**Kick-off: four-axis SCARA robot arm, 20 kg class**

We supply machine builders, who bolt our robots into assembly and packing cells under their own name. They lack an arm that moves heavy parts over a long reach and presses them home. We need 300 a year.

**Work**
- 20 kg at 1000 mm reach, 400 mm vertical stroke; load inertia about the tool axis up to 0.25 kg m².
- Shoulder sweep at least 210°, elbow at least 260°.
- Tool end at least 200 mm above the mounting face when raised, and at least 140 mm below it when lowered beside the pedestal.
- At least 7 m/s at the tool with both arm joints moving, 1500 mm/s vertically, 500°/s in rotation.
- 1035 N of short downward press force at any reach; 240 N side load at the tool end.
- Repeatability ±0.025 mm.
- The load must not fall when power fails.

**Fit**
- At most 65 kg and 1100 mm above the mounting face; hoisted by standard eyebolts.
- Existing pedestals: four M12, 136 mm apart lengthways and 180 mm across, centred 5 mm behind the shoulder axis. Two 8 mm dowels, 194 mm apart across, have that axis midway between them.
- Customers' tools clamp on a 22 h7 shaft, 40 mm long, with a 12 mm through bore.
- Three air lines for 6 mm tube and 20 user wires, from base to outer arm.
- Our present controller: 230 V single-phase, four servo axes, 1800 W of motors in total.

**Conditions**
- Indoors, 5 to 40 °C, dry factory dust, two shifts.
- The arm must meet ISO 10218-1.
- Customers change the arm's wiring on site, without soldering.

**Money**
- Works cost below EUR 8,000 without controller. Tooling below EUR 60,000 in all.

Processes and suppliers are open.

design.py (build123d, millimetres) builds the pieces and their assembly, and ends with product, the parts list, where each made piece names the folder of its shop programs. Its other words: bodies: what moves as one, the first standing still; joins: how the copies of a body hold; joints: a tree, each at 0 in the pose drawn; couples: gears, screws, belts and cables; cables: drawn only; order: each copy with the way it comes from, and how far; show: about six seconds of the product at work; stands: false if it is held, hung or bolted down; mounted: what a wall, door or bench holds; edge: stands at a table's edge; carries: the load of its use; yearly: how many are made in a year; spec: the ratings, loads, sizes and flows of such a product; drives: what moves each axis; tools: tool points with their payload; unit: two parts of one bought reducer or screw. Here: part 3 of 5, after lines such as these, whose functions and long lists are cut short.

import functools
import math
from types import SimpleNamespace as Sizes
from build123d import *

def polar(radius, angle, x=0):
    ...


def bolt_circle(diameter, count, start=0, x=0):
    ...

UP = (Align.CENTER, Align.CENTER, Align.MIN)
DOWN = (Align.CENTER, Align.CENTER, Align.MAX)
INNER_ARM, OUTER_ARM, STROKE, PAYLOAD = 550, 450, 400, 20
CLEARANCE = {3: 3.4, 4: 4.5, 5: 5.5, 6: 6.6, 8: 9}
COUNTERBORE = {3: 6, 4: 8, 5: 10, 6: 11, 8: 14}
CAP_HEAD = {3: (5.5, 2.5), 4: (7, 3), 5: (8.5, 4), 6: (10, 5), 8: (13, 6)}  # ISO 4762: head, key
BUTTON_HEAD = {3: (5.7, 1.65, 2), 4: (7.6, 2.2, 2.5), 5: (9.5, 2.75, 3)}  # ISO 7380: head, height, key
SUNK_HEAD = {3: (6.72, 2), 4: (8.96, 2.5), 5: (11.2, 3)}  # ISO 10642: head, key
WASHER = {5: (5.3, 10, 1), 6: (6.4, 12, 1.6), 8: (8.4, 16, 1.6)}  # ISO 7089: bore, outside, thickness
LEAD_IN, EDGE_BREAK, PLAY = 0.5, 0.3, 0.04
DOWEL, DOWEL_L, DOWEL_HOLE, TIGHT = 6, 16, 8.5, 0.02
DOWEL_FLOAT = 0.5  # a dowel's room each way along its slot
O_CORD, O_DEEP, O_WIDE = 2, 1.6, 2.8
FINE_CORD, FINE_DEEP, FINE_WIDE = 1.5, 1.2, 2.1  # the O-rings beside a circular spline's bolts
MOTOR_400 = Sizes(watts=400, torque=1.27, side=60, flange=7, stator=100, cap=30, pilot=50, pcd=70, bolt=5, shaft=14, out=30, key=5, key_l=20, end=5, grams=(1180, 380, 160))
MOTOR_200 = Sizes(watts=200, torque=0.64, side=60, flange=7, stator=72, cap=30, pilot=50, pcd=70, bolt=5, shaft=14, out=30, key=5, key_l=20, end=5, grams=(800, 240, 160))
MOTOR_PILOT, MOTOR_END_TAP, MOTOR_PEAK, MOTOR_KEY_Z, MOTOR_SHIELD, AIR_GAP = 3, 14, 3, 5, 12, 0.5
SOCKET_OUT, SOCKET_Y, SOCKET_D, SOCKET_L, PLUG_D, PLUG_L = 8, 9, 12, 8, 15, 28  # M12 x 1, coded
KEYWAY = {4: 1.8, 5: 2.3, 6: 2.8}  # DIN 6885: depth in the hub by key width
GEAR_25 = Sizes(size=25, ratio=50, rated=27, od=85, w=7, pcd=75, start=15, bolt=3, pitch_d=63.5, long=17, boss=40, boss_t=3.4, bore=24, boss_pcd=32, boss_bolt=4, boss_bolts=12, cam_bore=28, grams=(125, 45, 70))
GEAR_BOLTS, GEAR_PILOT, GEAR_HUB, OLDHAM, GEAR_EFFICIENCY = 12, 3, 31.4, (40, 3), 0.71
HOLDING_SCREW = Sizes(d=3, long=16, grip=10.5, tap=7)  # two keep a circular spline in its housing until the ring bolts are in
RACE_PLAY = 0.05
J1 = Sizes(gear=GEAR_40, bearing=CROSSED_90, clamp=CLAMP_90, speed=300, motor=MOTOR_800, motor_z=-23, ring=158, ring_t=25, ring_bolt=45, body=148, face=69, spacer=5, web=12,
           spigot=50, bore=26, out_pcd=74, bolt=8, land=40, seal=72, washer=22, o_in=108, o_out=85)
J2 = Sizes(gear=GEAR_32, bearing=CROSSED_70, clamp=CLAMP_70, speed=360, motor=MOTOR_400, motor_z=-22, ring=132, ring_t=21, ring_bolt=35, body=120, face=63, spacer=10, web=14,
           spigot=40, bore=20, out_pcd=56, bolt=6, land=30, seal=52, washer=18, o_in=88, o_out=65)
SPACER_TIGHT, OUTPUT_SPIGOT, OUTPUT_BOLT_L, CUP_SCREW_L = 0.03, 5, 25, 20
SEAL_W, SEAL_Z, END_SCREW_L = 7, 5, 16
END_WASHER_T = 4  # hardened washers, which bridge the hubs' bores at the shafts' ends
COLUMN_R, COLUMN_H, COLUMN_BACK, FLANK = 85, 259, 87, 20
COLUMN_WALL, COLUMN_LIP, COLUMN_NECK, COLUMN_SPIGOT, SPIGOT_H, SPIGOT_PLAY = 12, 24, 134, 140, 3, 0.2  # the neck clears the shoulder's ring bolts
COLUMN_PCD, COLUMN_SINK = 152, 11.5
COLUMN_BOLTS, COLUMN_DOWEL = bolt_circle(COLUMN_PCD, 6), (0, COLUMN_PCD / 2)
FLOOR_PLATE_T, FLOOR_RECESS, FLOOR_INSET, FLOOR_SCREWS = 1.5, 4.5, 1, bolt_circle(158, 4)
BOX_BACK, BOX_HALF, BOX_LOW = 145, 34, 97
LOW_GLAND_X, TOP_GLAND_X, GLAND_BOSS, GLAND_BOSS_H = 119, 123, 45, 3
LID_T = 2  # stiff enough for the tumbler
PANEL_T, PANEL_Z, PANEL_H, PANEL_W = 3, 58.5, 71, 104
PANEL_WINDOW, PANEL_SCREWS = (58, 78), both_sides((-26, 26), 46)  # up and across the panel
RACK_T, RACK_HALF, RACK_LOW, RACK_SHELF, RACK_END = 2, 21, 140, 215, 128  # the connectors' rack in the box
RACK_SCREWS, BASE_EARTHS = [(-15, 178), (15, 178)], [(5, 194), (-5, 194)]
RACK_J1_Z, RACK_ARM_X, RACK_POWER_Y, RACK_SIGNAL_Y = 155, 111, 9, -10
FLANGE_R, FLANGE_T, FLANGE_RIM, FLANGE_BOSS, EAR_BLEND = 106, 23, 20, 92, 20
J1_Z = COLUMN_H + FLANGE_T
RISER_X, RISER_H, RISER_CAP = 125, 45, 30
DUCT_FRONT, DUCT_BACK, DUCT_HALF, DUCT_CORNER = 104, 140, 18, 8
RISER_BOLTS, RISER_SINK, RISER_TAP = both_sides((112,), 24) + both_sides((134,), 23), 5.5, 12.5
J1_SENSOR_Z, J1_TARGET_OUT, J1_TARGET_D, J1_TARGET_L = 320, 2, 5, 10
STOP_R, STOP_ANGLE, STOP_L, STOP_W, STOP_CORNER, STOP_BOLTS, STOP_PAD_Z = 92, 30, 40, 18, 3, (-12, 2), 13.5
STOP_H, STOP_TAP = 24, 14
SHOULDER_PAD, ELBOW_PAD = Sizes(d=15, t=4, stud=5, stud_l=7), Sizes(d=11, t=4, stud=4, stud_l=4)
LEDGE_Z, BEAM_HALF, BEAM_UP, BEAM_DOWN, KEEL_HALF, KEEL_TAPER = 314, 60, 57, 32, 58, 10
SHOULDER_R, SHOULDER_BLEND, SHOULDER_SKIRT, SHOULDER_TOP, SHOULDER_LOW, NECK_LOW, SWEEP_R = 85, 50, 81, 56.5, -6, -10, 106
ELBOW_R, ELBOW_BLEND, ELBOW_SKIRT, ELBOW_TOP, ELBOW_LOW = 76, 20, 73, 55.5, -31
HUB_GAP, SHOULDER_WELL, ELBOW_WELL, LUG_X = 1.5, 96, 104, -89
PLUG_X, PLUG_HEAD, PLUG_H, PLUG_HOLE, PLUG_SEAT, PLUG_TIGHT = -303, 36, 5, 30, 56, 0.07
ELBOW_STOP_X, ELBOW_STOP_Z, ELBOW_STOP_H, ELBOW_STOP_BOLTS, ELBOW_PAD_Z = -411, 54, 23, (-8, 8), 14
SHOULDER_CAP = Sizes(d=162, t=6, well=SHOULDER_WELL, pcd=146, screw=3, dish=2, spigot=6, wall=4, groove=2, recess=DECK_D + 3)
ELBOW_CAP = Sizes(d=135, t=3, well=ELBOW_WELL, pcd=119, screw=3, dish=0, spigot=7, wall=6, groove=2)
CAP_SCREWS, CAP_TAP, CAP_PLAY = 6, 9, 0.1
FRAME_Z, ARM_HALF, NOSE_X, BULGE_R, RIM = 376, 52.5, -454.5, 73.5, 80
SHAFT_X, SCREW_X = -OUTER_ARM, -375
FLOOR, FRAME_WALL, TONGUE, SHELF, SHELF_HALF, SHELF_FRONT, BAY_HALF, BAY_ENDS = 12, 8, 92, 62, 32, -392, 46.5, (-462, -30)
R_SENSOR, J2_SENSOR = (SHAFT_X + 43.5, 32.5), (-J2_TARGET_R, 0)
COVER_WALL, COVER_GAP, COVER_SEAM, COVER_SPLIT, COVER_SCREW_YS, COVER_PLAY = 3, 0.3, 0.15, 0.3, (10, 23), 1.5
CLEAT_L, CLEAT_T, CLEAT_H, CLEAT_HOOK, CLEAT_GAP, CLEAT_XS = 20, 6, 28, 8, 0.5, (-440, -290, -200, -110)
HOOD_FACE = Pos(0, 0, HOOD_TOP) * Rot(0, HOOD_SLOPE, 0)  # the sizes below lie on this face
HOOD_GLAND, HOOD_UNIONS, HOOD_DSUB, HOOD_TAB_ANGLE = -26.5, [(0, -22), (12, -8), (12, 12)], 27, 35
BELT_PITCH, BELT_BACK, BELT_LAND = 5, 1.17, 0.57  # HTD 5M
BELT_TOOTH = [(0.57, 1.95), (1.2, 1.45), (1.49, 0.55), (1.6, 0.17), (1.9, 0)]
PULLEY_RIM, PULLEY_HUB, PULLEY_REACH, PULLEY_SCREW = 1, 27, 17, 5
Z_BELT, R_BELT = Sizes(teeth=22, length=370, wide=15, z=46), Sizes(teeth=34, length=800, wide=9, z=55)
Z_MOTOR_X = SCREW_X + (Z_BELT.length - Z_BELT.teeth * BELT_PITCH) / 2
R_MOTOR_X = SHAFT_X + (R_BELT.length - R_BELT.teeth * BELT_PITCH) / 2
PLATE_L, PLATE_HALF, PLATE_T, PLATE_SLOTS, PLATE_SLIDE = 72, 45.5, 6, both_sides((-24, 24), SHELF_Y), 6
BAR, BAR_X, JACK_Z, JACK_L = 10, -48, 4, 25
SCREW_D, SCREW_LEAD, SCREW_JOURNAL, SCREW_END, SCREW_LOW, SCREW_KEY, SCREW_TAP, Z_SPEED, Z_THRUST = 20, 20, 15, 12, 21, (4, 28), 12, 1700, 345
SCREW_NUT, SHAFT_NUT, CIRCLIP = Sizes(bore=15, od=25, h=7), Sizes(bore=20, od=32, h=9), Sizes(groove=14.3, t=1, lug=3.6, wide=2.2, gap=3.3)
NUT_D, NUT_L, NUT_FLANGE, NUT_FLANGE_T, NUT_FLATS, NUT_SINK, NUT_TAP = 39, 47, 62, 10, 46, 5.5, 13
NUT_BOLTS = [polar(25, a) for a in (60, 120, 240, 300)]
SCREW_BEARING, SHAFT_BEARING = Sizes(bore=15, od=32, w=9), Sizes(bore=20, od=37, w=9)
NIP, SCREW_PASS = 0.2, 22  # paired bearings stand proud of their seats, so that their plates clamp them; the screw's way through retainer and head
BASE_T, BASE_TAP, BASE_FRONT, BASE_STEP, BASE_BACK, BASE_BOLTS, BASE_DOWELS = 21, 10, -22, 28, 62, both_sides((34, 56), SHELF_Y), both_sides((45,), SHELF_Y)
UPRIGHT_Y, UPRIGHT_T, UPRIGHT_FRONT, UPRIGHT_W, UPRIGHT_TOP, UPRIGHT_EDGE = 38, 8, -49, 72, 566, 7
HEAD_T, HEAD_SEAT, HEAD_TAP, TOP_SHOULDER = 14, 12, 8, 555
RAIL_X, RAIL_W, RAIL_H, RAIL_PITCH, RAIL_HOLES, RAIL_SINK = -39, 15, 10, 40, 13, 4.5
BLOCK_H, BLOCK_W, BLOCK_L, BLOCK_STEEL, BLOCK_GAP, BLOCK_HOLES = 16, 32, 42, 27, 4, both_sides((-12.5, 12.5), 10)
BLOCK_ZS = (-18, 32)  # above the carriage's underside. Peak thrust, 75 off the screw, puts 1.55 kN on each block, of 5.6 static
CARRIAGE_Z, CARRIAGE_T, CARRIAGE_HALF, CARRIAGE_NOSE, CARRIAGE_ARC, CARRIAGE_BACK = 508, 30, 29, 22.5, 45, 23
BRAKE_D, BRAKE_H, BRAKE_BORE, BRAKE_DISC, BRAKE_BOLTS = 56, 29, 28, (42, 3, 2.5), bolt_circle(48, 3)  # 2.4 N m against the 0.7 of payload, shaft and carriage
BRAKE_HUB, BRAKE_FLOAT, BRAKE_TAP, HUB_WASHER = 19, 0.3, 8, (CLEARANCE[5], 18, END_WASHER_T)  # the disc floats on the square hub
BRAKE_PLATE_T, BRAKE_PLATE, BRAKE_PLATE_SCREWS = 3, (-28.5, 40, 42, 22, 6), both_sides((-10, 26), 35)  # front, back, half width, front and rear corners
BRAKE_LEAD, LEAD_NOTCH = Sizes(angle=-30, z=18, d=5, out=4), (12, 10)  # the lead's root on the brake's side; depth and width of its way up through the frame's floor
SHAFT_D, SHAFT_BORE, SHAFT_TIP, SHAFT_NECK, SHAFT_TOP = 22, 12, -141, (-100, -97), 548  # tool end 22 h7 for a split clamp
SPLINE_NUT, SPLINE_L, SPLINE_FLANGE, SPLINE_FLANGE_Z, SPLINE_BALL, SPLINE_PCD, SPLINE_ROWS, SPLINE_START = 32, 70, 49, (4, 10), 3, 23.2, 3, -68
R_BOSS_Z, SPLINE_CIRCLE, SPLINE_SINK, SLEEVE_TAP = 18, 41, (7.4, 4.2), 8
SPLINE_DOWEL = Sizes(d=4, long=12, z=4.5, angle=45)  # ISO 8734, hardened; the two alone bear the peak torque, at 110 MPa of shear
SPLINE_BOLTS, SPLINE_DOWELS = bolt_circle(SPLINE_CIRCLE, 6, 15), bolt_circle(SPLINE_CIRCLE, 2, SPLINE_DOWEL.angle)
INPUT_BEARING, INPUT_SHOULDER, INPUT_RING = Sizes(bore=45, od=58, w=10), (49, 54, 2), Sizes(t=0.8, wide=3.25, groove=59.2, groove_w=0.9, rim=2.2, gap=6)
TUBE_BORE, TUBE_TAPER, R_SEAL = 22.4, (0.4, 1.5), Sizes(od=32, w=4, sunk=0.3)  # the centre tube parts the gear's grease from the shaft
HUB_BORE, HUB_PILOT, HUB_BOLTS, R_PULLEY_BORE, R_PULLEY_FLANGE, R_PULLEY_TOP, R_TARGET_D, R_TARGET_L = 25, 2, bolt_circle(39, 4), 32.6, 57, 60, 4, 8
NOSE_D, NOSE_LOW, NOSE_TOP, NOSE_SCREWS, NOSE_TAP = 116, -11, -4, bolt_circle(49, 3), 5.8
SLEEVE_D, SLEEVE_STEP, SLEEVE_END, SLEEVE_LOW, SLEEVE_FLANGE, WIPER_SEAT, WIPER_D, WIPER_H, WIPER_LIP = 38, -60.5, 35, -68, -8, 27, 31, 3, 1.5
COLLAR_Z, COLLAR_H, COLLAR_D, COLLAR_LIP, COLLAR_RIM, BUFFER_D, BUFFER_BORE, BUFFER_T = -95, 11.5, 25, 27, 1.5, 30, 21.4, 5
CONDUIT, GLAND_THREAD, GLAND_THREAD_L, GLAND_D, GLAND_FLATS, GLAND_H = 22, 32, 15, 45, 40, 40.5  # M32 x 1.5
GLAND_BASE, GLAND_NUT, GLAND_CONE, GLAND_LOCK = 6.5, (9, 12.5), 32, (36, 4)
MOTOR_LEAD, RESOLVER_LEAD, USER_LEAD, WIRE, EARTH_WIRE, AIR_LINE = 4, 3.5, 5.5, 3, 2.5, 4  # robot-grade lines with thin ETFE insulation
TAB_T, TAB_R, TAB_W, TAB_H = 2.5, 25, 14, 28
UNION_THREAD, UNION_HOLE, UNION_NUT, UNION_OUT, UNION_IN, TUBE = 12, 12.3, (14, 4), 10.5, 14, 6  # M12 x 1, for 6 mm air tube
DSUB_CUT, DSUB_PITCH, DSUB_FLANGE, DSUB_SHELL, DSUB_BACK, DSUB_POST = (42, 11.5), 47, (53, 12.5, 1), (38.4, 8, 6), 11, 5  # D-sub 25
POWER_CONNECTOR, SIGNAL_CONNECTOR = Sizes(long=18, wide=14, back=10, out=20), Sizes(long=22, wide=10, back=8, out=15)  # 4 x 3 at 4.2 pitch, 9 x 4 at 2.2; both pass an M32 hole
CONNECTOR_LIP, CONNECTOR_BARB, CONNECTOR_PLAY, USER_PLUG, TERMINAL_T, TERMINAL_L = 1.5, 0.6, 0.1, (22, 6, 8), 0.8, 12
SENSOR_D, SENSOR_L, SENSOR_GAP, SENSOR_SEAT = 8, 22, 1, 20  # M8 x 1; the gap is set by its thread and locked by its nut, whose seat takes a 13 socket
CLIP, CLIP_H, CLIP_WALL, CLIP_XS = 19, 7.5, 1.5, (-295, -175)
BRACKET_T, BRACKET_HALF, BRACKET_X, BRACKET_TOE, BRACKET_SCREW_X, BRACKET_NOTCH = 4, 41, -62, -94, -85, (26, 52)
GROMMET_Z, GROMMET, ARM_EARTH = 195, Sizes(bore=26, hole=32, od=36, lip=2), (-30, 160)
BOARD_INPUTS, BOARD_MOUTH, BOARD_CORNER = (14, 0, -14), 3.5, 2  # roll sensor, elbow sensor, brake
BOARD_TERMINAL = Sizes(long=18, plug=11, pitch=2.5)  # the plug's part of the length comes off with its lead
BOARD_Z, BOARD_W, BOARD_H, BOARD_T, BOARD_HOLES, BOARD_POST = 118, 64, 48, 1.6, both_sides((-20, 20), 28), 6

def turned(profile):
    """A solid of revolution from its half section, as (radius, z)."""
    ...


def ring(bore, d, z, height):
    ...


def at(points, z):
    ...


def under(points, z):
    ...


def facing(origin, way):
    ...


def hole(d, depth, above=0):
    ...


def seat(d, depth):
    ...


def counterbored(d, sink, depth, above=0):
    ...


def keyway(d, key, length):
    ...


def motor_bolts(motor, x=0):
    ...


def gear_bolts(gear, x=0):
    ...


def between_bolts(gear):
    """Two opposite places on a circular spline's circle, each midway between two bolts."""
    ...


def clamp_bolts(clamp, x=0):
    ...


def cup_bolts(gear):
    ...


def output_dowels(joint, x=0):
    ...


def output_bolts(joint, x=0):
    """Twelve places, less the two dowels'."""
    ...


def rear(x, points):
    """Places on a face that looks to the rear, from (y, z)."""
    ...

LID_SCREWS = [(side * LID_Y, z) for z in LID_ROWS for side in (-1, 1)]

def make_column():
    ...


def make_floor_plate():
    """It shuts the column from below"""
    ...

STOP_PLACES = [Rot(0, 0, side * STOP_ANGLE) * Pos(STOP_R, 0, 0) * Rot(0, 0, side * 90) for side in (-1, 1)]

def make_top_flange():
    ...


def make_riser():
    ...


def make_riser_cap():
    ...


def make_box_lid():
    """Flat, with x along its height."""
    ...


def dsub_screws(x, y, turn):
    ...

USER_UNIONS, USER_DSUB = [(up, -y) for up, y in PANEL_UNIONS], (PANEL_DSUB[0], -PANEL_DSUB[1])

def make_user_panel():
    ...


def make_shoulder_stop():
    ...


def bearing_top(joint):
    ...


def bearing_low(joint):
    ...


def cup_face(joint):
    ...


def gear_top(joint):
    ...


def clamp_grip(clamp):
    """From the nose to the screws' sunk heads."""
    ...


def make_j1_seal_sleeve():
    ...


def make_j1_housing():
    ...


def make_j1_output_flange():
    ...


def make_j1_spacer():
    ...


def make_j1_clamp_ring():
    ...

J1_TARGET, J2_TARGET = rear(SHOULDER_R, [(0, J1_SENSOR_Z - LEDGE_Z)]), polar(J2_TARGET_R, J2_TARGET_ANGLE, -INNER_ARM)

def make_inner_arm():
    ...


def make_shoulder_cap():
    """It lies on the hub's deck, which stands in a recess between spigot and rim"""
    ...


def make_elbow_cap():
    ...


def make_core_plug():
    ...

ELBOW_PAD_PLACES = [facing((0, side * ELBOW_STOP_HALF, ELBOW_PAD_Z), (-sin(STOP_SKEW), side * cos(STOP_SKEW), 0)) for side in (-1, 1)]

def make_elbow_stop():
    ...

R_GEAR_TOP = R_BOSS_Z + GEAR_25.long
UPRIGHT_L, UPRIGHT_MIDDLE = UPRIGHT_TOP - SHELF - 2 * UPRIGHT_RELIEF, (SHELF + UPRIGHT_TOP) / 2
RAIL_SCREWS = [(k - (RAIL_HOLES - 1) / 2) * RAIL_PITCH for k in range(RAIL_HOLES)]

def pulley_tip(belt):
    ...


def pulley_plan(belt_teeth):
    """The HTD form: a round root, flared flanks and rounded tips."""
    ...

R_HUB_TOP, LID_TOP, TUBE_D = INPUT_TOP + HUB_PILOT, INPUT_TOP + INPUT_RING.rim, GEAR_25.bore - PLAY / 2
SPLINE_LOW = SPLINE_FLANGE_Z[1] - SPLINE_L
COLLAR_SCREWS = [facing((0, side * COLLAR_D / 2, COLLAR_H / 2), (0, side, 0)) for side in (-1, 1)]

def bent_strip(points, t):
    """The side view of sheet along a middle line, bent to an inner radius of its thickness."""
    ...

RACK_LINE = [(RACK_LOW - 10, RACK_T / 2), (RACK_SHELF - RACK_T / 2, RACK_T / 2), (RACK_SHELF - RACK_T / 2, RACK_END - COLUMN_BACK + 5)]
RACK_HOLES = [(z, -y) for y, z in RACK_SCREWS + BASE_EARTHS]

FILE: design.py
def rack_places(y):
    """A socket's places on the wire side of the sheet: the shoulder's in the foot, the arm's in the shelf."""
    return [Pos(RACK_J1_Z, -y, 0), Plane((RACK_SHELF - RACK_T, -y, RACK_ARM_X - COLUMN_BACK), (0, 0, 1), (1, 0, 0)).location]


def make_connector_rack():
    """With x along the box's height. It holds the base's four connectors and is the earth bar"""
    with BuildPart() as rack:
        extrude(bent_strip(RACK_LINE, RACK_T), RACK_HALF, both=True)
        split(bisect_by=Plane.YZ.offset(RACK_LOW))
        split(bisect_by=Plane.XY.offset(RACK_END - COLUMN_BACK), keep=Keep.BOTTOM)
        for connector, y in ((POWER_CONNECTOR, RACK_POWER_Y), (SIGNAL_CONNECTOR, RACK_SIGNAL_Y)):
            with Locations(*rack_places(y)):
                Box(connector.long + 2 * CONNECTOR_PLAY, connector.wide + 2 * CONNECTOR_PLAY, RACK_T, align=UP, mode=Mode.SUBTRACT)
        with at(RACK_HOLES, RACK_T):
            hole(CLEARANCE[4], RACK_T)
    return rack.part


TAB_LINE = [(0, TAB_T / 2), (TAB_R + TAB_T / 2, TAB_T / 2), (TAB_R + TAB_T / 2, TAB_H + 5)]


def make_tie_tab():
    """A washer under a gland, with an upright tab that the user's lines are tied to."""
    with BuildPart() as tab:
        extrude(bent_strip(TAB_LINE, TAB_T), TAB_W / 2, both=True)
        split(bisect_by=Plane.XY.offset(TAB_H), keep=Keep.BOTTOM)
        Cylinder(GLAND_D / 2 - 0.5, TAB_T, align=UP)
        Cylinder(GLAND_THREAD / 2 + 0.2, TAB_T, align=UP, mode=Mode.SUBTRACT)
        with BuildSketch(Plane.YZ.offset(TAB_R)):
            with Locations((0, TAB_H - 5)):
                SlotOverall(TAB_W - 6, TAB_T)
        extrude(amount=TAB_T, mode=Mode.SUBTRACT)
    return tab.part


def make_sensor_board():
    """It fuses the 24 V of the outer arm's origin sensors and carries the brake's suppressor"""
    with BuildPart() as board:
        with BuildSketch():
            RectangleRounded(BOARD_H, BOARD_W, BOARD_CORNER)
            with Locations(*BOARD_HOLES):
                Circle(1.6, mode=Mode.SUBTRACT)
        extrude(amount=BOARD_T)
    return board.part


# Bought: fasteners and seals


def hexagon(flats, z, height, mode=Mode.ADD):
    with BuildSketch() as section:
        RegularPolygon(flats / 2, 6, major_radius=False)
    extrude(Pos(0, 0, z) * section.sketch, height, mode=mode)


def shank(d, length):
    return [(d / 2, d / 8 - length), (d / 2 - d / 8, -length), (0, -length)]


@functools.cache
def make_cap_screw(d, length):
    head, key = CAP_HEAD[d]
    with BuildPart() as screw:
        add(turned([(0, d), (head / 2 - d / 10, d), (head / 2, d - d / 10), (head / 2, 0), (d / 2, 0), *shank(d, length)]))
        hexagon(key, d, -d / 2, Mode.SUBTRACT)
    return screw.part

@functools.cache
def make_button_screw(d, length):
    head, high, key = BUTTON_HEAD[d]
    with BuildPart() as screw:
        with BuildSketch(Plane.XZ):
            with BuildLine():
                Polyline((head / 2, high / 6), (head / 2, 0), (d / 2, 0), *shank(d, length), (0, high), (key * 0.65, high))
                RadiusArc((key * 0.65, high), (head / 2, high / 6), head / 2)
            make_face()
        revolve(axis=Axis.Z)
        hexagon(key, high, -0.6 * high, Mode.SUBTRACT)
    return screw.part


@functools.cache
def make_sunk_screw(d, length):
    head, key = SUNK_HEAD[d]
    with BuildPart() as screw:
        add(turned([(0, 0), (head / 2, 0), (d / 2, (d - head) / 2), *shank(d, length)]))
        hexagon(key, 0, -0.4 * d, Mode.SUBTRACT)
    return screw.part


@functools.cache
def make_set_screw(d, length):
    with BuildPart() as screw:
        add(turned([(0, 0), (d / 2, 0), *shank(d, length)]))
        hexagon(d / 2, 0, -d / 2, Mode.SUBTRACT)
    return screw.part


def make_jack_screw():
    with BuildPart() as screw:
        add(turned([(0, 0), (2, 0), *shank(4, JACK_L)]))
        hexagon(7, 0, 2.8)
    return screw.part


@functools.cache
def make_nut(d, flats, height):
    with BuildPart() as nut:
        hexagon(flats, 0, height)
        Cylinder(d / 2, height, align=UP, mode=Mode.SUBTRACT)
    return nut.part


def make_lock_nut(nut):
    """Slotted shaft nut; its narrow face bears on the inner ring alone."""
    with BuildPart() as body:
        add(turned([(nut.bore / 2, 0), (nut.bore / 2 + 2.5, 0), (nut.od / 2, 1.5), (nut.od / 2, nut.h), (nut.bore / 2, nut.h)]))
        with PolarLocations(nut.od / 2, 4):
            Box(4, 4, nut.h, align=UP, mode=Mode.SUBTRACT)
    return body.part


@functools.cache
def make_washer(bore, d, t):
    with BuildPart() as washer:
        add(ring(bore, d, 0, t))
    return washer.part


@functools.cache
def make_dowel(d, length):
    with BuildPart() as pin:
        Cylinder(d / 2, length, align=UP)
        chamfer(pin.edges().filter_by(GeomType.CIRCLE), d / 10)
    return pin.part


def make_key(wide, length):
    """DIN 6885 A, standing along z, with its underside on x = 0."""
    with BuildPart() as key:
        with BuildSketch(Plane.YZ):
            SlotOverall(length, wide, rotation=90)
        extrude(amount=wide)
    return key.part


def key_place(shaft, key, z):
    return Pos(shaft / 2 + KEYWAY[key] - 0.3 - key, 0, z)


def make_circlip():
    with BuildPart() as clip:
        with BuildSketch():
            Circle(CIRCLIP.groove / 2 + CIRCLIP.wide)
            with Locations((0, -CIRCLIP.groove / 2)):
                RectangleRounded(3 * CIRCLIP.gap, 2 * CIRCLIP.lug - 1, 1.5)
            Circle(CIRCLIP.groove / 2, mode=Mode.SUBTRACT)
            Rectangle(CIRCLIP.gap, CIRCLIP.groove, align=(Align.CENTER, Align.MAX), mode=Mode.SUBTRACT)
        extrude(amount=CIRCLIP.t)
    return clip.part


def make_retaining_ring():
    """One open turn of flat wire, sprung into its groove."""
    with BuildPart() as spiral:
        with BuildSketch():
            Circle(INPUT_RING.groove / 2)
            Circle(INPUT_RING.groove / 2 - INPUT_RING.wide, mode=Mode.SUBTRACT)
            Rectangle(INPUT_RING.gap, INPUT_RING.groove, align=(Align.CENTER, Align.MAX), mode=Mode.SUBTRACT)
        extrude(amount=INPUT_RING.t)
    return spiral.part


def make_o_ring(bore, cord=O_CORD):
    with BuildPart() as seal:
        Torus((bore + cord) / 2, cord / 2)
    return seal.part


def make_lip_seal(joint):
    r, od, w = joint.land / 2, joint.seal / 2, SEAL_W
    with BuildPart() as seal:
        add(turned([(r + 1.5, 0), (od - 0.7, 0), (od, 0.7), (od, w), (od - 3, w), (od - 3, 2), (r + 2.5, 2), (r + 2.5, w - 0.5), (r + 1.5, w - 0.5), (r, w - 2), (r + 1.5, 2)]))
    return seal.part


def make_roll_seal():
    """Its lip and open side look down, to the grease."""
    r, od, w = TUBE_D / 2, R_SEAL.od / 2, R_SEAL.w
    with BuildPart() as seal:
        add(turned([(r + 1, w), (od, w), (od, 0.4), (od - 0.4, 0), (od - 1.3, 0), (od - 1.3, w - 1.2), (r + 1.8, w - 1.2), (r + 1.5, 0.5), (r + 0.7, 0.5), (r, 1.2), (r + 1, w - 1.2)]))
    return seal.part


def make_stop_pad(pad):
    with BuildPart() as body:
        add(turned([(0, pad.t), (pad.d / 2 - 0.5, pad.t), (pad.d / 2, pad.t - 0.5), (pad.d / 2, 0), (pad.stud / 2, 0), *shank(pad.stud, pad.stud_l)]))
    return body.part


def inner_race(bearing):
    return bearing.bore + 0.32 * (bearing.od - bearing.bore)


def make_inner_ring(bearing):
    with BuildPart() as race:
        add(ring(bearing.bore, inner_race(bearing), 0, bearing.w))
    return race.part


def make_outer_ring(bearing):
    """With its balls and cage."""
    with BuildPart() as race:
        add(ring(inner_race(bearing) + 2 * RACE_PLAY, bearing.od, 0.3, bearing.w - 0.6))
        add(ring(bearing.od - 5, bearing.od, 0, bearing.w))
    return race.part


# Bought: servo motors, with z = 0 on the flange face and the shaft up


def motor_sockets(motor):
    """Power, then resolver, angled to the rear."""
    return [Pos(motor.side / 2 + SOCKET_OUT, side * SOCKET_Y, 2 - motor.stator) * Rot(0, 180, 0) for side in (1, -1)]


def rotor_profile(motor, gap=0):
    journal, core, r = motor.shaft / 2 + 2 + gap, 0.27 * motor.side + gap, motor.shaft / 2
    front, back, tail = gap - MOTOR_SHIELD, MOTOR_SHIELD - motor.stator - gap, 5 - motor.stator - motor.cap - gap
    return [(0, motor.out), (r - LEAD_IN, motor.out), (r, motor.out - LEAD_IN), (r, MOTOR_PILOT), (journal, MOTOR_PILOT), (journal, front), (core + 10 * gap, front), (core + 10 * gap, back), (journal, back),
            (journal, tail), (0, tail)]


def make_stator(motor):
    corner = motor_bolts(motor)[0][0] - COUNTERBORE[motor.bolt] / 2
    with BuildPart() as stator:
        with BuildSketch():
            RectangleRounded(motor.side, motor.side, 4)
        extrude(amount=-motor.stator)
        with BuildSketch(Plane.XY.offset(-motor.flange)):
            with GridLocations(2 * corner + 20, 2 * corner + 20, 2, 2):
                RectangleRounded(20, 20, 4)
        extrude(amount=-motor.stator, mode=Mode.SUBTRACT)
        Cylinder((motor.pilot - PLAY) / 2, MOTOR_PILOT - 0.5, align=UP)
        with Locations(*motor_sockets(motor)):
            Box(SOCKET_OUT, 2 * SOCKET_OUT, 2 * SOCKET_OUT, align=(Align.MIN, Align.CENTER, Align.MAX))
            Cylinder(SOCKET_OUT, 2 * SOCKET_OUT, align=DOWN)
            add(ring(SOCKET_D - 3, SOCKET_D, 0, SOCKET_L))
        add(turned(rotor_profile(motor, RACE_PLAY)), mode=Mode.SUBTRACT)
        with at(motor_bolts(motor), 0):
            hole(CLEARANCE[motor.bolt], motor.flange)
    return stator.part


def make_rotor(motor):
    with BuildPart() as rotor:
        add(turned(rotor_profile(motor)))
        with Locations(motor_key(motor)):
            add(make_key(motor.key, motor.key_l), mode=Mode.SUBTRACT)
        with at([(0, 0)], motor.out):
            hole(motor.end, MOTOR_END_TAP)
    return rotor.part


def motor_key(motor):
    return key_place(motor.shaft, motor.key, MOTOR_KEY_Z + motor.key_l / 2)


def make_resolver(motor):
    with BuildPart() as resolver:
        with at([(0, 0)], -motor.stator):
            Cylinder(motor.side / 2 - 2, motor.cap, align=DOWN)
        fillet(resolver.faces().sort_by(Axis.Z)[0].edges(), 3)
        add(turned(rotor_profile(motor, AIR_GAP)), mode=Mode.SUBTRACT)
    return resolver.part


def make_motor_plug():
    with BuildPart() as plug:
        add(turned([(SOCKET_D / 2, 0), (PLUG_D / 2, 0), (PLUG_D / 2, 12), (PLUG_D / 2 - 1, 13), (PLUG_D / 2 - 1, PLUG_L - 8), (4.5, PLUG_L), (0, PLUG_L), (0, SOCKET_L), (SOCKET_D / 2, SOCKET_L)]))
    return plug.part


# Bought: crossed roller bearings, and strain wave sets with z = 0 on the input face and the output up


def race(bearing, play=0):
    """The rollers' vee track, from low to high."""
    r, vee = (bearing.inner + bearing.outer) / 4 - bearing.w / 8 + play, bearing.w / 4
    return [(r, 0), (r, vee), (r + vee, 2 * vee), (r, 3 * vee), (r, bearing.w)]


def make_crossed_inner_ring(bearing):
    r, c = bearing.bore / 2, bearing.edge
    with BuildPart() as inner:
        add(turned([(r, c), (r + c, 0), *race(bearing), (r + c, bearing.w), (r, bearing.w - c)]))
    return inner.part


def make_crossed_outer_ring(bearing):
    """With its rollers and seals."""
    r, c = bearing.od / 2, bearing.edge
    with BuildPart() as outer:
        add(turned([(r, c), (r - c, 0), *race(bearing, RACE_PLAY), (r - c, bearing.w), (r, bearing.w - c)]))
    return outer.part


def make_circular_spline(gear):
    with BuildPart() as spline:
        add(ring(gear.pitch_d + 2 * RACE_PLAY, gear.od - PLAY / 2, 0, gear.w))
        with at(gear_bolts(gear), gear.w):
            hole(CLEARANCE[gear.bolt], gear.w)
    return spline.part


def make_joint_spline(joint):
    """The circular spline of shoulder or elbow, with two sunk holes for its holding screws."""
    with BuildPart() as spline:
        add(make_circular_spline(joint.gear))
        with under(between_bolts(joint.gear), 0):
            counterbored(HOLDING_SCREW.d, joint.gear.w - HOLDING_SCREW.grip, joint.gear.w)
    return spline.part


def make_flexspline(gear):
    r, boss, bore, end = gear.pitch_d / 2, gear.boss / 2, gear.bore / 2, gear.long
    with BuildPart() as cup:
        add(turned([(r - 1.2, 0), (r, 0), (r, gear.w), (r - 0.5, gear.w), (r - 0.5, end - 2.5), (r - 2.5, end - 0.5), (boss, end - 0.5), (boss, end), (bore, end), (bore, end - gear.boss_t),
                    (boss, end - gear.boss_t), (boss, end - 1.3), (r - 2.9, end - 1.3), (r - 1.2, end - 3)]))
        with at(cup_bolts(gear), end):
            hole(CLEARANCE[gear.boss_bolt], gear.boss_t)
    return cup.part


def cam(gear, bore):
    """With its bearing, whose chamfered edge enters the cup."""
    r, top = gear.pitch_d / 2 - 1.2 - RACE_PLAY, gear.w - 0.3
    return turned([(bore / 2, 0), (r, 0), (r, top - LEAD_IN), (r - LEAD_IN, top), (bore / 2, top)])


def make_wave_generator(joint):
    """Keyed hub, Oldham ring and cam with its bearing: the cam floats on the hub and finds the circular spline's centre."""
    gear, bore = joint.gear, joint.motor.shaft + PLAY / 2
    with BuildPart() as generator:
        add(ring(bore, GEAR_HUB, -gear.hub_out, gear.hub_out + gear.w))
        add(ring(bore, OLDHAM[0], -OLDHAM[1], OLDHAM[1]))
        add(cam(gear, bore))
        with under([(0, 0)], -gear.hub_out):
            seat(bore, gear.hub_out)
        keyway(joint.motor.shaft, joint.motor.key, 4 * gear.w)
    return generator.part


def make_roll_generator():
    with BuildPart() as generator:
        add(cam(GEAR_25, GEAR_25.cam_bore))
        with at(HUB_BOLTS, GEAR_25.w):
            hole(3, GEAR_25.w)
    return generator.part


# Bought: lift and tool shaft, in the outer arm's heights

RETAINER_Z, KEEPER_Z = SHELF + BASE_T + NIP, CARRIAGE_Z + CARRIAGE_T + NIP
THRUST_Z, SHAFT_SHOULDER = RETAINER_Z - 2 * SCREW_BEARING.w, KEEPER_Z - 2 * SHAFT_BEARING.w
SCREW_SHOULDER, HUB_TOP = Z_BELT.z + Z_BELT.wide / 2 + 1, Z_BELT.z - Z_BELT.wide / 2 - 1 - PULLEY_RIM
SCREW_KEY_PLACE = key_place(SCREW_END, SCREW_KEY[0], (SCREW_LOW + SCREW_SHOULDER) / 2)


def make_ball_screw():
    end, journal, r, clip = SCREW_END / 2, SCREW_JOURNAL / 2, SCREW_D / 2, TOP_SHOULDER + SCREW_BEARING.w
    with BuildPart() as screw:
        add(turned([(0, SCREW_LOW), (end - LEAD_IN, SCREW_LOW), (end, SCREW_LOW + LEAD_IN), (end, SCREW_SHOULDER), (journal, SCREW_SHOULDER), (journal, RETAINER_Z), (r, RETAINER_Z), (r, TOP_SHOULDER),
                    (journal, TOP_SHOULDER), (journal, clip), (CIRCLIP.groove / 2, clip), (CIRCLIP.groove / 2, clip + 1.1), (journal, clip + 1.1), (journal, clip + 3.5), (journal - LEAD_IN, clip + 4), (0, clip + 4)]))
        with Locations(SCREW_KEY_PLACE):
            add(make_key(*SCREW_KEY), mode=Mode.SUBTRACT)
        with under([(0, 0)], SCREW_LOW):
            hole(5, SCREW_TAP)
    return screw.part


def make_ball_nut():
    low = CARRIAGE_Z - NUT_FLANGE_T
    with BuildPart() as nut:
        add(ring(SCREW_D + 2 * RACE_PLAY, NUT_FLANGE, low, NUT_FLANGE_T))
        Box(NUT_FLATS, NUT_FLANGE, CARRIAGE_Z, align=UP, mode=Mode.INTERSECT)
        add(ring(SCREW_D + 2 * RACE_PLAY, NUT_D - PLAY, low, NUT_L))
        with under(NUT_BOLTS, low):
            counterbored(5, NUT_SINK, NUT_FLANGE_T)
    return nut.part


BRAKE_TOP = BRAKE_PLATE_T + BRAKE_H
DISC_Z = BRAKE_TOP - BRAKE_DISC[1] - BRAKE_DISC[2]
BRAKE_MOUTH = facing((*polar(BRAKE_D / 2 + BRAKE_LEAD.out, BRAKE_LEAD.angle), BRAKE_LEAD.z), (*polar(1, BRAKE_LEAD.angle), 0))


def make_brake():
    """Coil, springs, armature and cover plate round the disc, and the root of its lead."""
    with BuildPart() as brake:
        add(ring(BRAKE_BORE, BRAKE_D - PLAY, BRAKE_PLATE_T, BRAKE_H))
        with Locations(BRAKE_MOUTH):
            Cylinder(BRAKE_LEAD.d / 2, 2 * BRAKE_LEAD.out, align=DOWN)
        add(ring(BRAKE_BORE, BRAKE_DISC[0] + 4 * BRAKE_FLOAT, DISC_Z - RACE_PLAY, BRAKE_DISC[1] + 2 * RACE_PLAY), mode=Mode.SUBTRACT)
        with under(BRAKE_BOLTS, BRAKE_PLATE_T):
            hole(3, BRAKE_TAP)
    return brake.part


def make_brake_disc():
    with BuildPart() as disc:
        with BuildSketch(Plane.XY.offset(DISC_Z)):
            Circle(BRAKE_DISC[0] / 2)
            RectangleRounded(BRAKE_HUB + BRAKE_FLOAT, BRAKE_HUB + BRAKE_FLOAT, 2, mode=Mode.SUBTRACT)
        extrude(amount=BRAKE_DISC[1])
    return disc.part


def make_brake_hub():
    with BuildPart() as hub:
        with BuildSketch(Plane.XY.offset(SCREW_LOW - 1)):
            RectangleRounded(BRAKE_HUB, BRAKE_HUB, 2)
        extrude(amount=HUB_TOP - SCREW_LOW + 1)
        chamfer(hub.faces().sort_by(Axis.Z)[0].edges(), 1)
        with at([(0, 0)], HUB_TOP):
            seat(SCREW_END + PLAY / 2, HUB_TOP)
        keyway(SCREW_END, SCREW_KEY[0], 2 * HUB_TOP)
    return hub.part


def rail_bar(length, play=0):
    half, waist = RAIL_W / 2 + play, RAIL_W / 2 - 1.2 + play
    side = [(half, -play), (half, 4.5), (waist, 5.8), (waist, 6.8), (half, 8), (half, RAIL_H + play)]
    with BuildPart() as bar:
        with BuildSketch(Plane.YZ):
            Polygon(*side, *[(-y, z) for y, z in side[::-1]], align=None)
        extrude(amount=length / 2, both=True)
    return bar.part


def make_rail():
    with BuildPart() as rail:
        add(rail_bar(UPRIGHT_L))
        with at([(x, 0) for x in RAIL_SCREWS], RAIL_H):
            counterbored(3, RAIL_SINK, RAIL_H)
    return rail.part


BLOCK_TAPS = [(up, across) for across, up in BLOCK_HOLES]


def make_rail_block():
    with BuildPart() as block:
        with at([(0, 0)], BLOCK_GAP):
            Box(BLOCK_STEEL, BLOCK_W, BLOCK_H - BLOCK_GAP, align=UP)
            Box(BLOCK_L, BLOCK_W - 1, BLOCK_H - BLOCK_GAP - 0.5, align=UP)
        add(rail_bar(BLOCK_L, RACE_PLAY), mode=Mode.SUBTRACT)
        with at(BLOCK_TAPS, BLOCK_H):
            hole(3, 4.5)
    return block.part


def ball_rows(low, high, d):
    with BuildPart() as rows:
        with at(bolt_circle(SPLINE_PCD, SPLINE_ROWS), low):
            Cylinder(d / 2, high - low, align=UP)
    return rows.part


def make_spline_shaft():
    r, neck, bore, journal = SHAFT_D / 2, SHAFT_D / 2 - 1, SHAFT_BORE / 2, SHAFT_BEARING.bore / 2
    with BuildPart() as shaft:
        add(turned([(bore, SHAFT_TIP), (r - LEAD_IN, SHAFT_TIP), (r, SHAFT_TIP + LEAD_IN), (r, SHAFT_NECK[0]), (neck, SHAFT_NECK[0]), (neck, SHAFT_NECK[1]), (r, SHAFT_NECK[1]), (r, SHAFT_SHOULDER),
                    (journal, SHAFT_SHOULDER), (journal, SHAFT_TOP - LEAD_IN), (journal - LEAD_IN, SHAFT_TOP), (bore, SHAFT_TOP)]))
        add(ball_rows(SPLINE_START, SHAFT_TOP, SPLINE_BALL), mode=Mode.SUBTRACT)  # the grooves run out over the journal's shoulder
        with Locations(*[Pos(0, 0, COLLAR_Z) * place for place in COLLAR_SCREWS]):
            hole(4, COLLAR_D / 2)
    return shaft.part


def make_spline_nut():
    """Its three rows of balls run in the shaft's grooves. The sleeve centres it, and two radial notches take only the torque of the dowels"""
    low, top = SPLINE_FLANGE_Z
    with BuildPart() as nut:
        add(ring(SHAFT_D + 2 * RACE_PLAY, SPLINE_NUT - PLAY / 2, SPLINE_LOW, SPLINE_L))
        add(ring(SHAFT_D + 2 * RACE_PLAY, SPLINE_FLANGE, low, top - low))
        add(ball_rows(SPLINE_LOW + 5, top - 5, SPLINE_BALL - RACE_PLAY))
        with at(SPLINE_BOLTS, top):
            hole(CLEARANCE[4], top - low)
        with BuildSketch(Plane.XY.offset(low)):
            with PolarLocations(SPLINE_FLANGE / 2, len(SPLINE_DOWELS), SPLINE_DOWEL.angle):
                SlotCenterToCenter(SPLINE_FLANGE - SPLINE_CIRCLE + 2 * DOWEL_FLOAT, SPLINE_DOWEL.d + TIGHT)
        extrude(amount=top - low, mode=Mode.SUBTRACT)
    return nut.part


def make_wiper():
    """The inner lip has three lobes that sweep the shaft's grooves, which end below it; the outer lip is round."""
    r, top = SHAFT_D / 2, WIPER_H + 1
    with BuildPart() as wiper:
        add(turned([(r, top), (WIPER_SEAT / 2, top), (WIPER_SEAT / 2, 0), (WIPER_D / 2, 0), (WIPER_D / 2, -WIPER_H), (r, -WIPER_H), (r, 1 - WIPER_H), (r + 1, 0), (r + 1, top - WIPER_LIP), (r, top - WIPER_LIP)]))
        add(ball_rows(top - WIPER_LIP, top, SPLINE_BALL))
    return wiper.part


# Bought: pulleys and belts, with z = 0 in the belt's middle


def pulley_screw_place(belt, motor):
    """In the hub, over the key."""
    return facing((motor.shaft / 2 + KEYWAY[motor.key] - 0.3 + PULLEY_SCREW, 0, belt.wide / 2 + 1 + PULLEY_RIM + 3.5), (1, 0, 0))


def pulley_body(belt, shaft, key, flanges):
    face = belt.wide + 2
    with BuildPart() as pulley:
        extrude(pulley_plan(belt.teeth), face / 2, both=True)
        for side in flanges:
            add(ring(shaft, 2 * pulley_tip(belt) + 5, side * face / 2, side * PULLEY_RIM))
        Cylinder((shaft + PLAY / 2) / 2, 2 * PULLEY_REACH, mode=Mode.SUBTRACT)
        keyway(shaft, key, 2 * PULLEY_REACH)
    return pulley.part


def make_motor_pulley(belt, motor):
    """Its two flanges guide the belt."""
    with BuildPart() as pulley:
        add(pulley_body(belt, motor.shaft, motor.key, (-1, 1)))
        add(ring(motor.shaft + PLAY / 2, PULLEY_HUB, 0, PULLEY_REACH))
        keyway(motor.shaft, motor.key, 2 * PULLEY_REACH)
        with Locations(pulley_screw_place(belt, motor)):
            hole(PULLEY_SCREW, PULLEY_SCREW + 3, above=PULLEY_SCREW)
    return pulley.part


def make_screw_pulley():
    """It has no upper flange, so that it enters the belt from below."""
    return pulley_body(Z_BELT, SCREW_END, SCREW_KEY[0], (-1,))


def make_belt(belt):
    """Round two like pulleys, the first at the origin; its first tooth lies at the far end of that one, in a groove."""
    r, run = belt.teeth * BELT_PITCH / (2 * math.pi), (belt.length - belt.teeth * BELT_PITCH) / 2

    def along(s, out):
        half, s = divmod((s + math.pi * r / 2) % belt.length, belt.length / 2)
        turn = min(s / r, math.pi)
        x, y = s - turn * r - (r + out) * math.sin(turn), -(r + out) * math.cos(turn)
        return (run - x, -y) if half else (x, y)

    tooth = [(-s, deep) for s, deep in BELT_TOOTH[::-1]] + BELT_TOOTH
    teeth = [along(k * BELT_PITCH + s, -BELT_LAND - deep) for k in range(belt.length // BELT_PITCH) for s, deep in tooth]
    with BuildPart() as loop:
        with BuildSketch():
            with Locations((run / 2, 0)):
                SlotCenterToCenter(run, 2 * (r + BELT_BACK))
            add(Face(Wire.make_polygon(teeth)), mode=Mode.SUBTRACT)
        extrude(amount=belt.wide / 2, both=True)
    return loop.part


# Bought: fittings


def make_gland():
    r, low, high = GLAND_D / 2, *GLAND_NUT
    with BuildPart() as gland:
        hexagon(GLAND_FLATS, 0, GLAND_H)
        add(turned([(0, 0), (r, 0), (r, GLAND_BASE), (r - 4, GLAND_BASE), (r - 4, low), (r, low), (r, GLAND_CONE - 2), (CONDUIT / 2 + 1.5, GLAND_H), (0, GLAND_H)]), mode=Mode.INTERSECT)
        add(ring(CONDUIT, GLAND_D, low, high - low))
        Cylinder(GLAND_THREAD / 2, GLAND_THREAD_L, align=DOWN)
        Cylinder(CONDUIT / 2, 2 * GLAND_H, mode=Mode.SUBTRACT)
    return gland.part


def make_air_union():
    with BuildPart() as union:
        hexagon(UNION_THREAD + 2, 0, 3)
        Cylinder(UNION_THREAD / 2, UNION_IN, align=DOWN)
        Cylinder(TUBE / 2 + 2, UNION_OUT, align=UP)
        add(ring(TUBE, UNION_THREAD, UNION_OUT - 2, 2))
        Cylinder(AIR_LINE / 2, 2 * UNION_IN, mode=Mode.SUBTRACT)
        Cylinder(TUBE / 2, UNION_OUT, align=UP, mode=Mode.SUBTRACT)
    return union.part


def make_user_socket():
    (long, wide, t), (shell, across, high) = DSUB_FLANGE, DSUB_SHELL
    with BuildPart() as socket:
        with BuildSketch():
            RectangleRounded(long, wide, 1)
            with Locations(*dsub_screws(0, 0, 0)):
                Circle(1.55, mode=Mode.SUBTRACT)
        extrude(amount=t)
        with BuildSketch():
            RectangleRounded(DSUB_CUT[0] - 0.6, DSUB_CUT[1] - 0.6, 1.5)
        extrude(amount=-DSUB_BACK)
        with BuildSketch() as d_shape:
            Trapezoid(shell, across, 80)
            fillet(d_shape.vertices(), 2)
        extrude(amount=high)
        with BuildSketch(Plane.XY.offset(high)):
            with Locations(*[((k - 12) * 1.385, 1.42 if k % 2 else -1.42) for k in range(25)]):
                Circle(0.6)
        extrude(amount=-3, mode=Mode.SUBTRACT)
    return socket.part


def make_user_plug():
    with BuildPart() as plug:
        with at([(0, 0)], -DSUB_BACK):
            Box(*USER_PLUG, align=DOWN)
    return plug.part


def connector_nose(connector):
    """Wider on one side, so that the plug goes in one way only."""
    with BuildPart() as nose:
        with BuildSketch(Plane.XY.offset(connector.back)):
            Trapezoid(connector.long - 2, connector.wide - 2, 85)
        extrude(amount=-connector.back / 2)
    return nose.part


def make_harness_socket(connector):
    """It is pushed through the rack from the wire side, until its two barbs spring out."""
    half = connector.wide / 2
    with BuildPart() as socket:
        Box(connector.long, connector.wide, 2 * connector.back)
        Box(connector.long, connector.wide + 2 * CONNECTOR_LIP, CONNECTOR_LIP, align=DOWN)
        with BuildSketch(Plane.YZ):
            Polygon((-half - CONNECTOR_BARB, RACK_T), (half + CONNECTOR_BARB, RACK_T), (half, RACK_T + 3), (-half, RACK_T + 3), align=None)
        extrude(amount=3, both=True)
        add(connector_nose(connector), mode=Mode.SUBTRACT)
    return socket.part


def make_harness_plug(connector):
    with BuildPart() as plug:
        with at([(0, 0)], connector.back):
            Box(connector.long, connector.wide, connector.out - connector.back, align=UP)
        add(connector_nose(connector))
    return plug.part


def make_grommet():
    bore, groove, od, lip = GROMMET.bore / 2, GROMMET.hole / 2, GROMMET.od / 2, GROMMET.lip
    with BuildPart() as grommet:
        add(turned([(bore, -lip), (od, -lip), (od, 0), (groove, 0), (groove, BRACKET_T), (od, BRACKET_T), (od, BRACKET_T + lip), (bore, BRACKET_T + lip)]))
    return grommet.part


def make_sensor():
    with BuildPart() as sensor:
        Cylinder(SENSOR_D / 2, SENSOR_L, align=UP)
    return sensor.part


def make_ring_terminal():
    with BuildPart() as terminal:
        with BuildSketch():
            Circle(4.25)
            Rectangle(TERMINAL_L - 4, 3.4, align=(Align.MIN, Align.CENTER))
            Circle(2.15, mode=Mode.SUBTRACT)
        extrude(amount=TERMINAL_T)
        with Locations(facing((TERMINAL_L, 0, 2), (-1, 0, 0))):
            add(ring(2.4, 4, 0, 4.8))
    return terminal.part


def make_post(high):
    """M3, with a stud as long as its body."""
    with BuildPart() as post:
        hexagon(5.5, 0, high)
        Cylinder(1.5, high, align=DOWN)
        with at([(0, 0)], high):
            hole(3, high - 1.5)
    return post.part


def make_board_terminal(poles):
    """Header and spring plug, lying on the board with the wires' mouth on x = 0. A hole over each spring lets a blade open it."""
    wide, high = (poles + 1) * BOARD_TERMINAL.pitch, 2 * BOARD_MOUTH
    with BuildPart() as terminal:
        Box(BOARD_TERMINAL.plug, wide, high, align=(Align.MIN, Align.CENTER, Align.MIN))
        Box(BOARD_TERMINAL.long, wide - 1, high - 0.5, align=(Align.MIN, Align.CENTER, Align.MIN))
        with at([(BOARD_TERMINAL.plug / 2, (k - (poles - 1) / 2) * BOARD_TERMINAL.pitch) for k in range(poles)], high):
            hole(1.2, 2)
    return terminal.part


def make_cable_clip():
    with BuildPart() as clip:
        Box(CLIP, CLIP, CLIP_WALL, align=UP)
        Box(CLIP / 2, 2 * WIRE + 4 * CLIP_WALL, CLIP_H, align=UP)
        with Locations((0, CLIP_WALL, CLIP_WALL)):
            Box(CLIP, 2 * WIRE + 4 * CLIP_WALL, CLIP_H - 2 * CLIP_WALL, align=UP, mode=Mode.SUBTRACT)
    return clip.part


# Places

INNER = Pos(0, 0, LEDGE_Z)
OUTER = Pos(-INNER_ARM, 0, FRAME_Z)
SCREW, SHAFT = OUTER * Pos(SCREW_X, 0, 0), OUTER * Pos(SHAFT_X, 0, 0)
FLIP, FLIP_ENDS = Rot(180, 0, 0), Rot(0, 180, 0)
J1_SEAT, J2_SEAT = Pos(0, 0, J1_Z), OUTER * FLIP_ENDS
J1_MOTOR, J2_MOTOR = J1_SEAT * Pos(0, 0, J1.motor_z), J2_SEAT * Pos(0, 0, J2.motor_z)
Z_MOTOR, R_MOTOR = OUTER * Pos(Z_MOTOR_X, 0, SHELF + PLATE_T) * FLIP, OUTER * Pos(R_MOTOR_X, 0, SHELF + PLATE_T) * FLIP_ENDS
MOTORS = ((J1_MOTOR, J1.motor), (J2_MOTOR, J2.motor), (Z_MOTOR, MOTOR_400), (R_MOTOR, MOTOR_200))
PLUGS = [[place * socket for socket in motor_sockets(motor)] for place, motor in MOTORS]
J1_GEAR, J2_GEAR, R_GEAR = J1_SEAT * Pos(0, 0, -GEAR_PILOT), J2_SEAT * Pos(0, 0, -GEAR_PILOT), SHAFT * Pos(0, 0, R_GEAR_TOP) * FLIP
Z_PULLEY, R_PULLEY = Z_MOTOR * Pos(0, 0, SHELF + PLATE_T - Z_BELT.z) * FLIP, R_MOTOR * Pos(0, 0, SHELF + PLATE_T - R_BELT.z)
SHOULDER_STOPS = [Pos(0, 0, COLUMN_H + FLANGE_RIM) * place for place in STOP_PLACES]
ELBOW_STOP = INNER * Pos(ELBOW_STOP_X, 0, ELBOW_STOP_Z)
SHOULDER_LID, ELBOW_LID = INNER * Pos(0, 0, BEAM_UP), INNER * Pos(-INNER_ARM, 0, ELBOW_LOW) * FLIP
UPRIGHTS = [SCREW * Plane((0, side * UPRIGHT_Y, UPRIGHT_MIDDLE), (0, 0, side), (0, side, 0)).location for side in (1, -1)]
RAIL = SCREW * Plane((RAIL_X, UPRIGHT_Y, UPRIGHT_MIDDLE), (0, 0, 1), (0, -1, 0)).location
BLOCKS = [RAIL * Pos(CARRIAGE_Z + z - UPRIGHT_MIDDLE, 0, 0) for z in BLOCK_ZS]
CLEATS = [OUTER * Plane((x, side * (ARM_HALF - COVER_WALL - CLEAT_T), TONGUE - CLEAT_HOOK), (-side, 0, 0), (0, side, 0)).location for side in (1, -1) for x in CLEAT_XS]
HEAD, COLLAR = SCREW * Pos(0, 0, UPRIGHT_TOP - HEAD_T), SHAFT * Pos(0, 0, COLLAR_Z)
BAR_PLACES = [OUTER * Pos(x + BAR_X, 0, SHELF) for x in (Z_MOTOR_X, R_MOTOR_X)]


def on_wall(x, y, z, way=1, long=(0, 0, 1)):
    return Plane((x, y, z), long, (way, 0, 0)).location


LID, PANEL = on_wall(BOX_BACK, 0, BOX_LOW), on_wall(COLUMN_BACK, 0, PANEL_Z)

HOOD_PANEL = OUTER * HOOD_FACE * Pos(0, 0, -COVER_WALL)
WEB_FRONT = BRACKET_X - BRACKET_T
BOARD = OUTER * on_wall(WEB_FRONT - BOARD_POST, 0, BOARD_Z, -1)
INPUT_TERMINALS = [BOARD * Pos(BOARD_MOUTH - BOARD_H / 2, y, BOARD_T) for y in BOARD_INPUTS]
CONTROL_TERMINAL = BOARD * Pos(BOARD_H / 2 - BOARD_MOUTH, 0, BOARD_T) * Rot(0, 0, 180)
RACK = on_wall(COLUMN_BACK, 0, 0)
POWER_SOCKETS, SIGNAL_SOCKETS = ([RACK * place for place in rack_places(y)] for y in (RACK_POWER_Y, RACK_SIGNAL_Y))
EARTHS = [*[on_wall(COLUMN_BACK + RACK_T, y, z, 1, (0, 0, -1)) for y, z in BASE_EARTHS], OUTER * on_wall(BRACKET_X, *ARM_EARTH)]
TABS = [Pos(TOP_GLAND_X, 0, J1_Z + RISER_H + RISER_CAP) * Rot(0, 0, 90), HOOD_PANEL * Pos(HOOD_GLAND, 0, COVER_WALL) * Rot(0, 0, HOOD_TAB_ANGLE)]
LOW_GLAND, TOP_GLAND = Pos(LOW_GLAND_X, 0, BOX_LOW - GLAND_BOSS_H) * FLIP, Pos(TOP_GLAND_X, 0, J1_Z + RISER_H + RISER_CAP + TAB_T)
ARM_GLAND = HOOD_PANEL * Pos(HOOD_GLAND, 0, COVER_WALL + TAB_T)
UNIONS = [PANEL * Pos(x, y, PANEL_T) for x, y in USER_UNIONS] + [HOOD_PANEL * Pos(x, y, 0) for x, y in HOOD_UNIONS]
USER_SOCKETS = [PANEL * Pos(*USER_DSUB, PANEL_T), HOOD_PANEL * Pos(HOOD_DSUB, 0, 0) * Rot(0, 0, 90)]
TARGETS = [on_wall(SHOULDER_R + J1_TARGET_OUT, 0, J1_SENSOR_Z), INNER * Pos(J2_SENSOR[0] - INNER_ARM, J2_SENSOR[1], ELBOW_TOP + 4), OUTER * Pos(*R_SENSOR, NOSE_LOW + R_TARGET_L)]  # their faces, each opposite its sensor
SENSORS = [target * Pos(0, 0, SENSOR_GAP) for target in TARGETS]
SENSOR_NUTS = [on_wall(DUCT_FRONT, 0, J1_SENSOR_Z, 1, (0, 1, 0)), *[OUTER * Pos(x, y, FLOOR) for x, y in (J2_SENSOR, R_SENSOR)]]


def spots(place, points, z, turn=Rot(0, 0, 0)):
    return [place * Pos(x, y, z) * turn for x, y in points]


if __name__ == "__main__":
    assembly = Compound(children=[
        Pos(0, 0, 0) * make_column(),  # Column-1
        Pos(0, 0, FLOOR_RECESS - FLOOR_PLATE_T) * make_floor_plate(),  # Floor plate-1
        *[p * make_button_screw(4, 8) for p in spots(Pos(0, 0, FLOOR_RECESS), FLOOR_SCREWS, -FLOOR_PLATE_T, FLIP)],  # Floor screw
        Pos(0, 0, COLUMN_H) * make_top_flange(),  # Top flange-1
        *[p * make_cap_screw(8, 25) for p in spots(J1_SEAT, COLUMN_BOLTS, -COLUMN_SINK)],  # Flange bolt
        Pos(*COLUMN_DOWEL, COLUMN_H - DOWEL_L / 2) * make_dowel(DOWEL, DOWEL_L),  # Column dowel-1
        Pos(0, 0, J1_Z) * make_riser(),  # Riser-1
        Pos(0, 0, J1_Z + RISER_H) * make_riser_cap(),  # Riser cap-1
        *[p * make_cap_screw(5, 80) for p in spots(J1_SEAT, RISER_BOLTS, RISER_H + RISER_CAP - RISER_SINK)],  # Riser bolt
        LID * make_box_lid(),  # Box lid-1
        *[p * make_button_screw(4, 8) for p in rear(BOX_BACK + LID_T, LID_SCREWS)],  # Lid screw
        PANEL * make_user_panel(),  # User panel-1
        *[p * make_button_screw(4, 10) for p in spots(PANEL, PANEL_SCREWS, PANEL_T)],  # Panel screw
        *[p * make_shoulder_stop() for p in SHOULDER_STOPS],  # Shoulder stop
        *[p * Pos(x, 0, STOP_H - 6.5) * make_cap_screw(6, 30) for p in SHOULDER_STOPS for x in STOP_BOLTS],  # Shoulder stop bolt
        *[p * on_wall(STOP_L / 2, 0, STOP_PAD_Z) * make_stop_pad(SHOULDER_PAD) for p in SHOULDER_STOPS],  # Shoulder pad

        J1_MOTOR * make_stator(J1.motor),  # J1 stator-1
        J1_MOTOR * make_rotor(J1.motor),  # J1 rotor-1
        J1_MOTOR * make_resolver(J1.motor),  # J1 resolver-1
        *[p * make_cap_screw(6, 16) for p in spots(J1_MOTOR, motor_bolts(J1.motor), -J1.motor.flange, FLIP)],  # J1 motor screw
        J1_MOTOR * motor_key(J1.motor) * make_key(J1.motor.key, J1.motor.key_l),  # J1 key-1
        J1_MOTOR * Pos(0, 0, MOTOR_PILOT) * make_j1_seal_sleeve(),  # J1 seal sleeve-1
        J1_MOTOR * Pos(0, 0, SEAL_Z) * make_lip_seal(J1),  # J1 lip seal-1
        J1_GEAR * Pos(0, 0, -FINE_DEEP / 2) * make_o_ring(J1.o_in, FINE_CORD),  # J1 seat O-ring-1
        J1_GEAR * make_joint_spline(J1),  # J1 circular spline-1
        *[p * make_cap_screw(HOLDING_SCREW.d, HOLDING_SCREW.long) for p in spots(J1_SEAT, between_bolts(J1.gear), gear_top(J1) - HOLDING_SCREW.grip, FLIP)],  # J1 holding screw
        J1_GEAR * make_flexspline(J1.gear),  # J1 flexspline-1
        J1_GEAR * make_wave_generator(J1),  # J1 wave generator-1
        J1_SEAT * Pos(0, 0, gear_top(J1)) * make_washer(CLEARANCE[J1.motor.end], J1.washer, END_WASHER_T),  # J1 end washer-1
        J1_SEAT * Pos(0, 0, gear_top(J1) + END_WASHER_T) * make_cap_screw(J1.motor.end, END_SCREW_L),  # J1 end screw-1
        J1_SEAT * make_j1_housing(),  # J1 housing-1
        *[p * make_washer(*WASHER[J1.gear.bolt]) for p in spots(J1_SEAT, gear_bolts(J1.gear), SPIGOT_H - FLANGE_T, FLIP)],  # J1 ring washer
        *[p * make_cap_screw(J1.gear.bolt, J1.ring_bolt) for p in spots(J1_SEAT, gear_bolts(J1.gear), SPIGOT_H - FLANGE_T - WASHER[J1.gear.bolt][2], FLIP)],  # J1 ring bolt
        J1_SEAT * make_j1_output_flange(),  # J1 output flange-1
        *[p * make_cap_screw(J1.gear.boss_bolt, CUP_SCREW_L) for p in spots(J1_SEAT, cup_bolts(J1.gear), cup_face(J1) - J1.gear.boss_t, FLIP)],  # J1 cup screw
        J1_SEAT * Pos(0, 0, bearing_low(J1)) * make_crossed_inner_ring(J1.bearing),  # J1 bearing inner ring-1
        J1_SEAT * Pos(0, 0, bearing_low(J1)) * make_crossed_outer_ring(J1.bearing),  # J1 bearing outer ring-1
        J1_SEAT * Pos(0, 0, bearing_top(J1)) * make_j1_spacer(),  # J1 spacer-1
        J1_SEAT * Pos(0, 0, bearing_top(J1)) * make_j1_clamp_ring(),  # J1 clamp ring-1
        *[p * make_cap_screw(J1.clamp.screw, J1.clamp.long) for p in spots(J1_SEAT, clamp_bolts(J1.clamp), bearing_top(J1) + clamp_grip(J1.clamp))],  # J1 clamp screw
        J1_SEAT * Pos(0, 0, J1.face - O_DEEP / 2) * make_o_ring(J1.o_out),  # J1 output O-ring-1
        *[p * make_dowel(DOWEL, DOWEL_L) for p in spots(J1_SEAT, output_dowels(J1), J1.face - DOWEL_L / 2)],  # J1 dowel
        *[p * make_washer(*WASHER[J1.bolt]) for p in spots(J1_SEAT, output_bolts(J1), J1.face + J1.web)],  # J1 output washer
        *[p * make_cap_screw(J1.bolt, OUTPUT_BOLT_L) for p in spots(J1_SEAT, output_bolts(J1), J1.face + J1.web + WASHER[J1.bolt][2])],  # J1 output bolt

        INNER * make_inner_arm(),  # Inner arm-1
        SHOULDER_LID * make_shoulder_cap(),  # Shoulder cap-1
        SHOULDER_LID * Pos(0, 0, -SHOULDER_CAP.groove - O_WIDE / 2) * make_o_ring(SHOULDER_WELL - 2 * O_CORD),  # Shoulder cap O-ring-1
        *[p * make_sunk_screw(3, 10) for p in spots(SHOULDER_LID, bolt_circle(SHOULDER_CAP.pcd, CAP_SCREWS, 30), SHOULDER_CAP.t)],  # Shoulder cap screw
        ELBOW_LID * make_elbow_cap(),  # Elbow cap-1
        ELBOW_LID * Pos(0, 0, -ELBOW_CAP.groove - O_WIDE / 2) * make_o_ring(ELBOW_WELL - 2 * O_CORD),  # Elbow cap O-ring-1
        *[p * make_sunk_screw(3, 10) for p in spots(ELBOW_LID, bolt_circle(ELBOW_CAP.pcd, CAP_SCREWS, 30), ELBOW_CAP.t)],  # Elbow cap screw
        INNER * Pos(PLUG_X, 0, PLUG_SEAT) * make_core_plug(),  # Core plug-1
        ELBOW_STOP * make_elbow_stop(),  # Elbow stop-1
        *[ELBOW_STOP * Pos(0, y, ELBOW_STOP_H - 6.5) * make_cap_screw(6, 30) for y in ELBOW_STOP_BOLTS],  # Elbow stop bolt
        *[ELBOW_STOP * p * make_stop_pad(ELBOW_PAD) for p in ELBOW_PAD_PLACES],  # Elbow pad
        TARGETS[0] * FLIP * make_dowel(J1_TARGET_D, J1_TARGET_L),  # J1 target-1
        INNER * Pos(*J2_TARGET, ELBOW_TOP) * make_cap_screw(4, 8),  # J2 target-1

        J2_MOTOR * make_stator(J2.motor),  # J2 stator-1
        J2_MOTOR * make_rotor(J2.motor),  # J2 rotor-1
        J2_MOTOR * make_resolver(J2.motor),  # J2 resolver-1
        *[p * make_cap_screw(5, 16) for p in spots(J2_MOTOR, motor_bolts(J2.motor), -J2.motor.flange, FLIP)],  # J2 motor screw
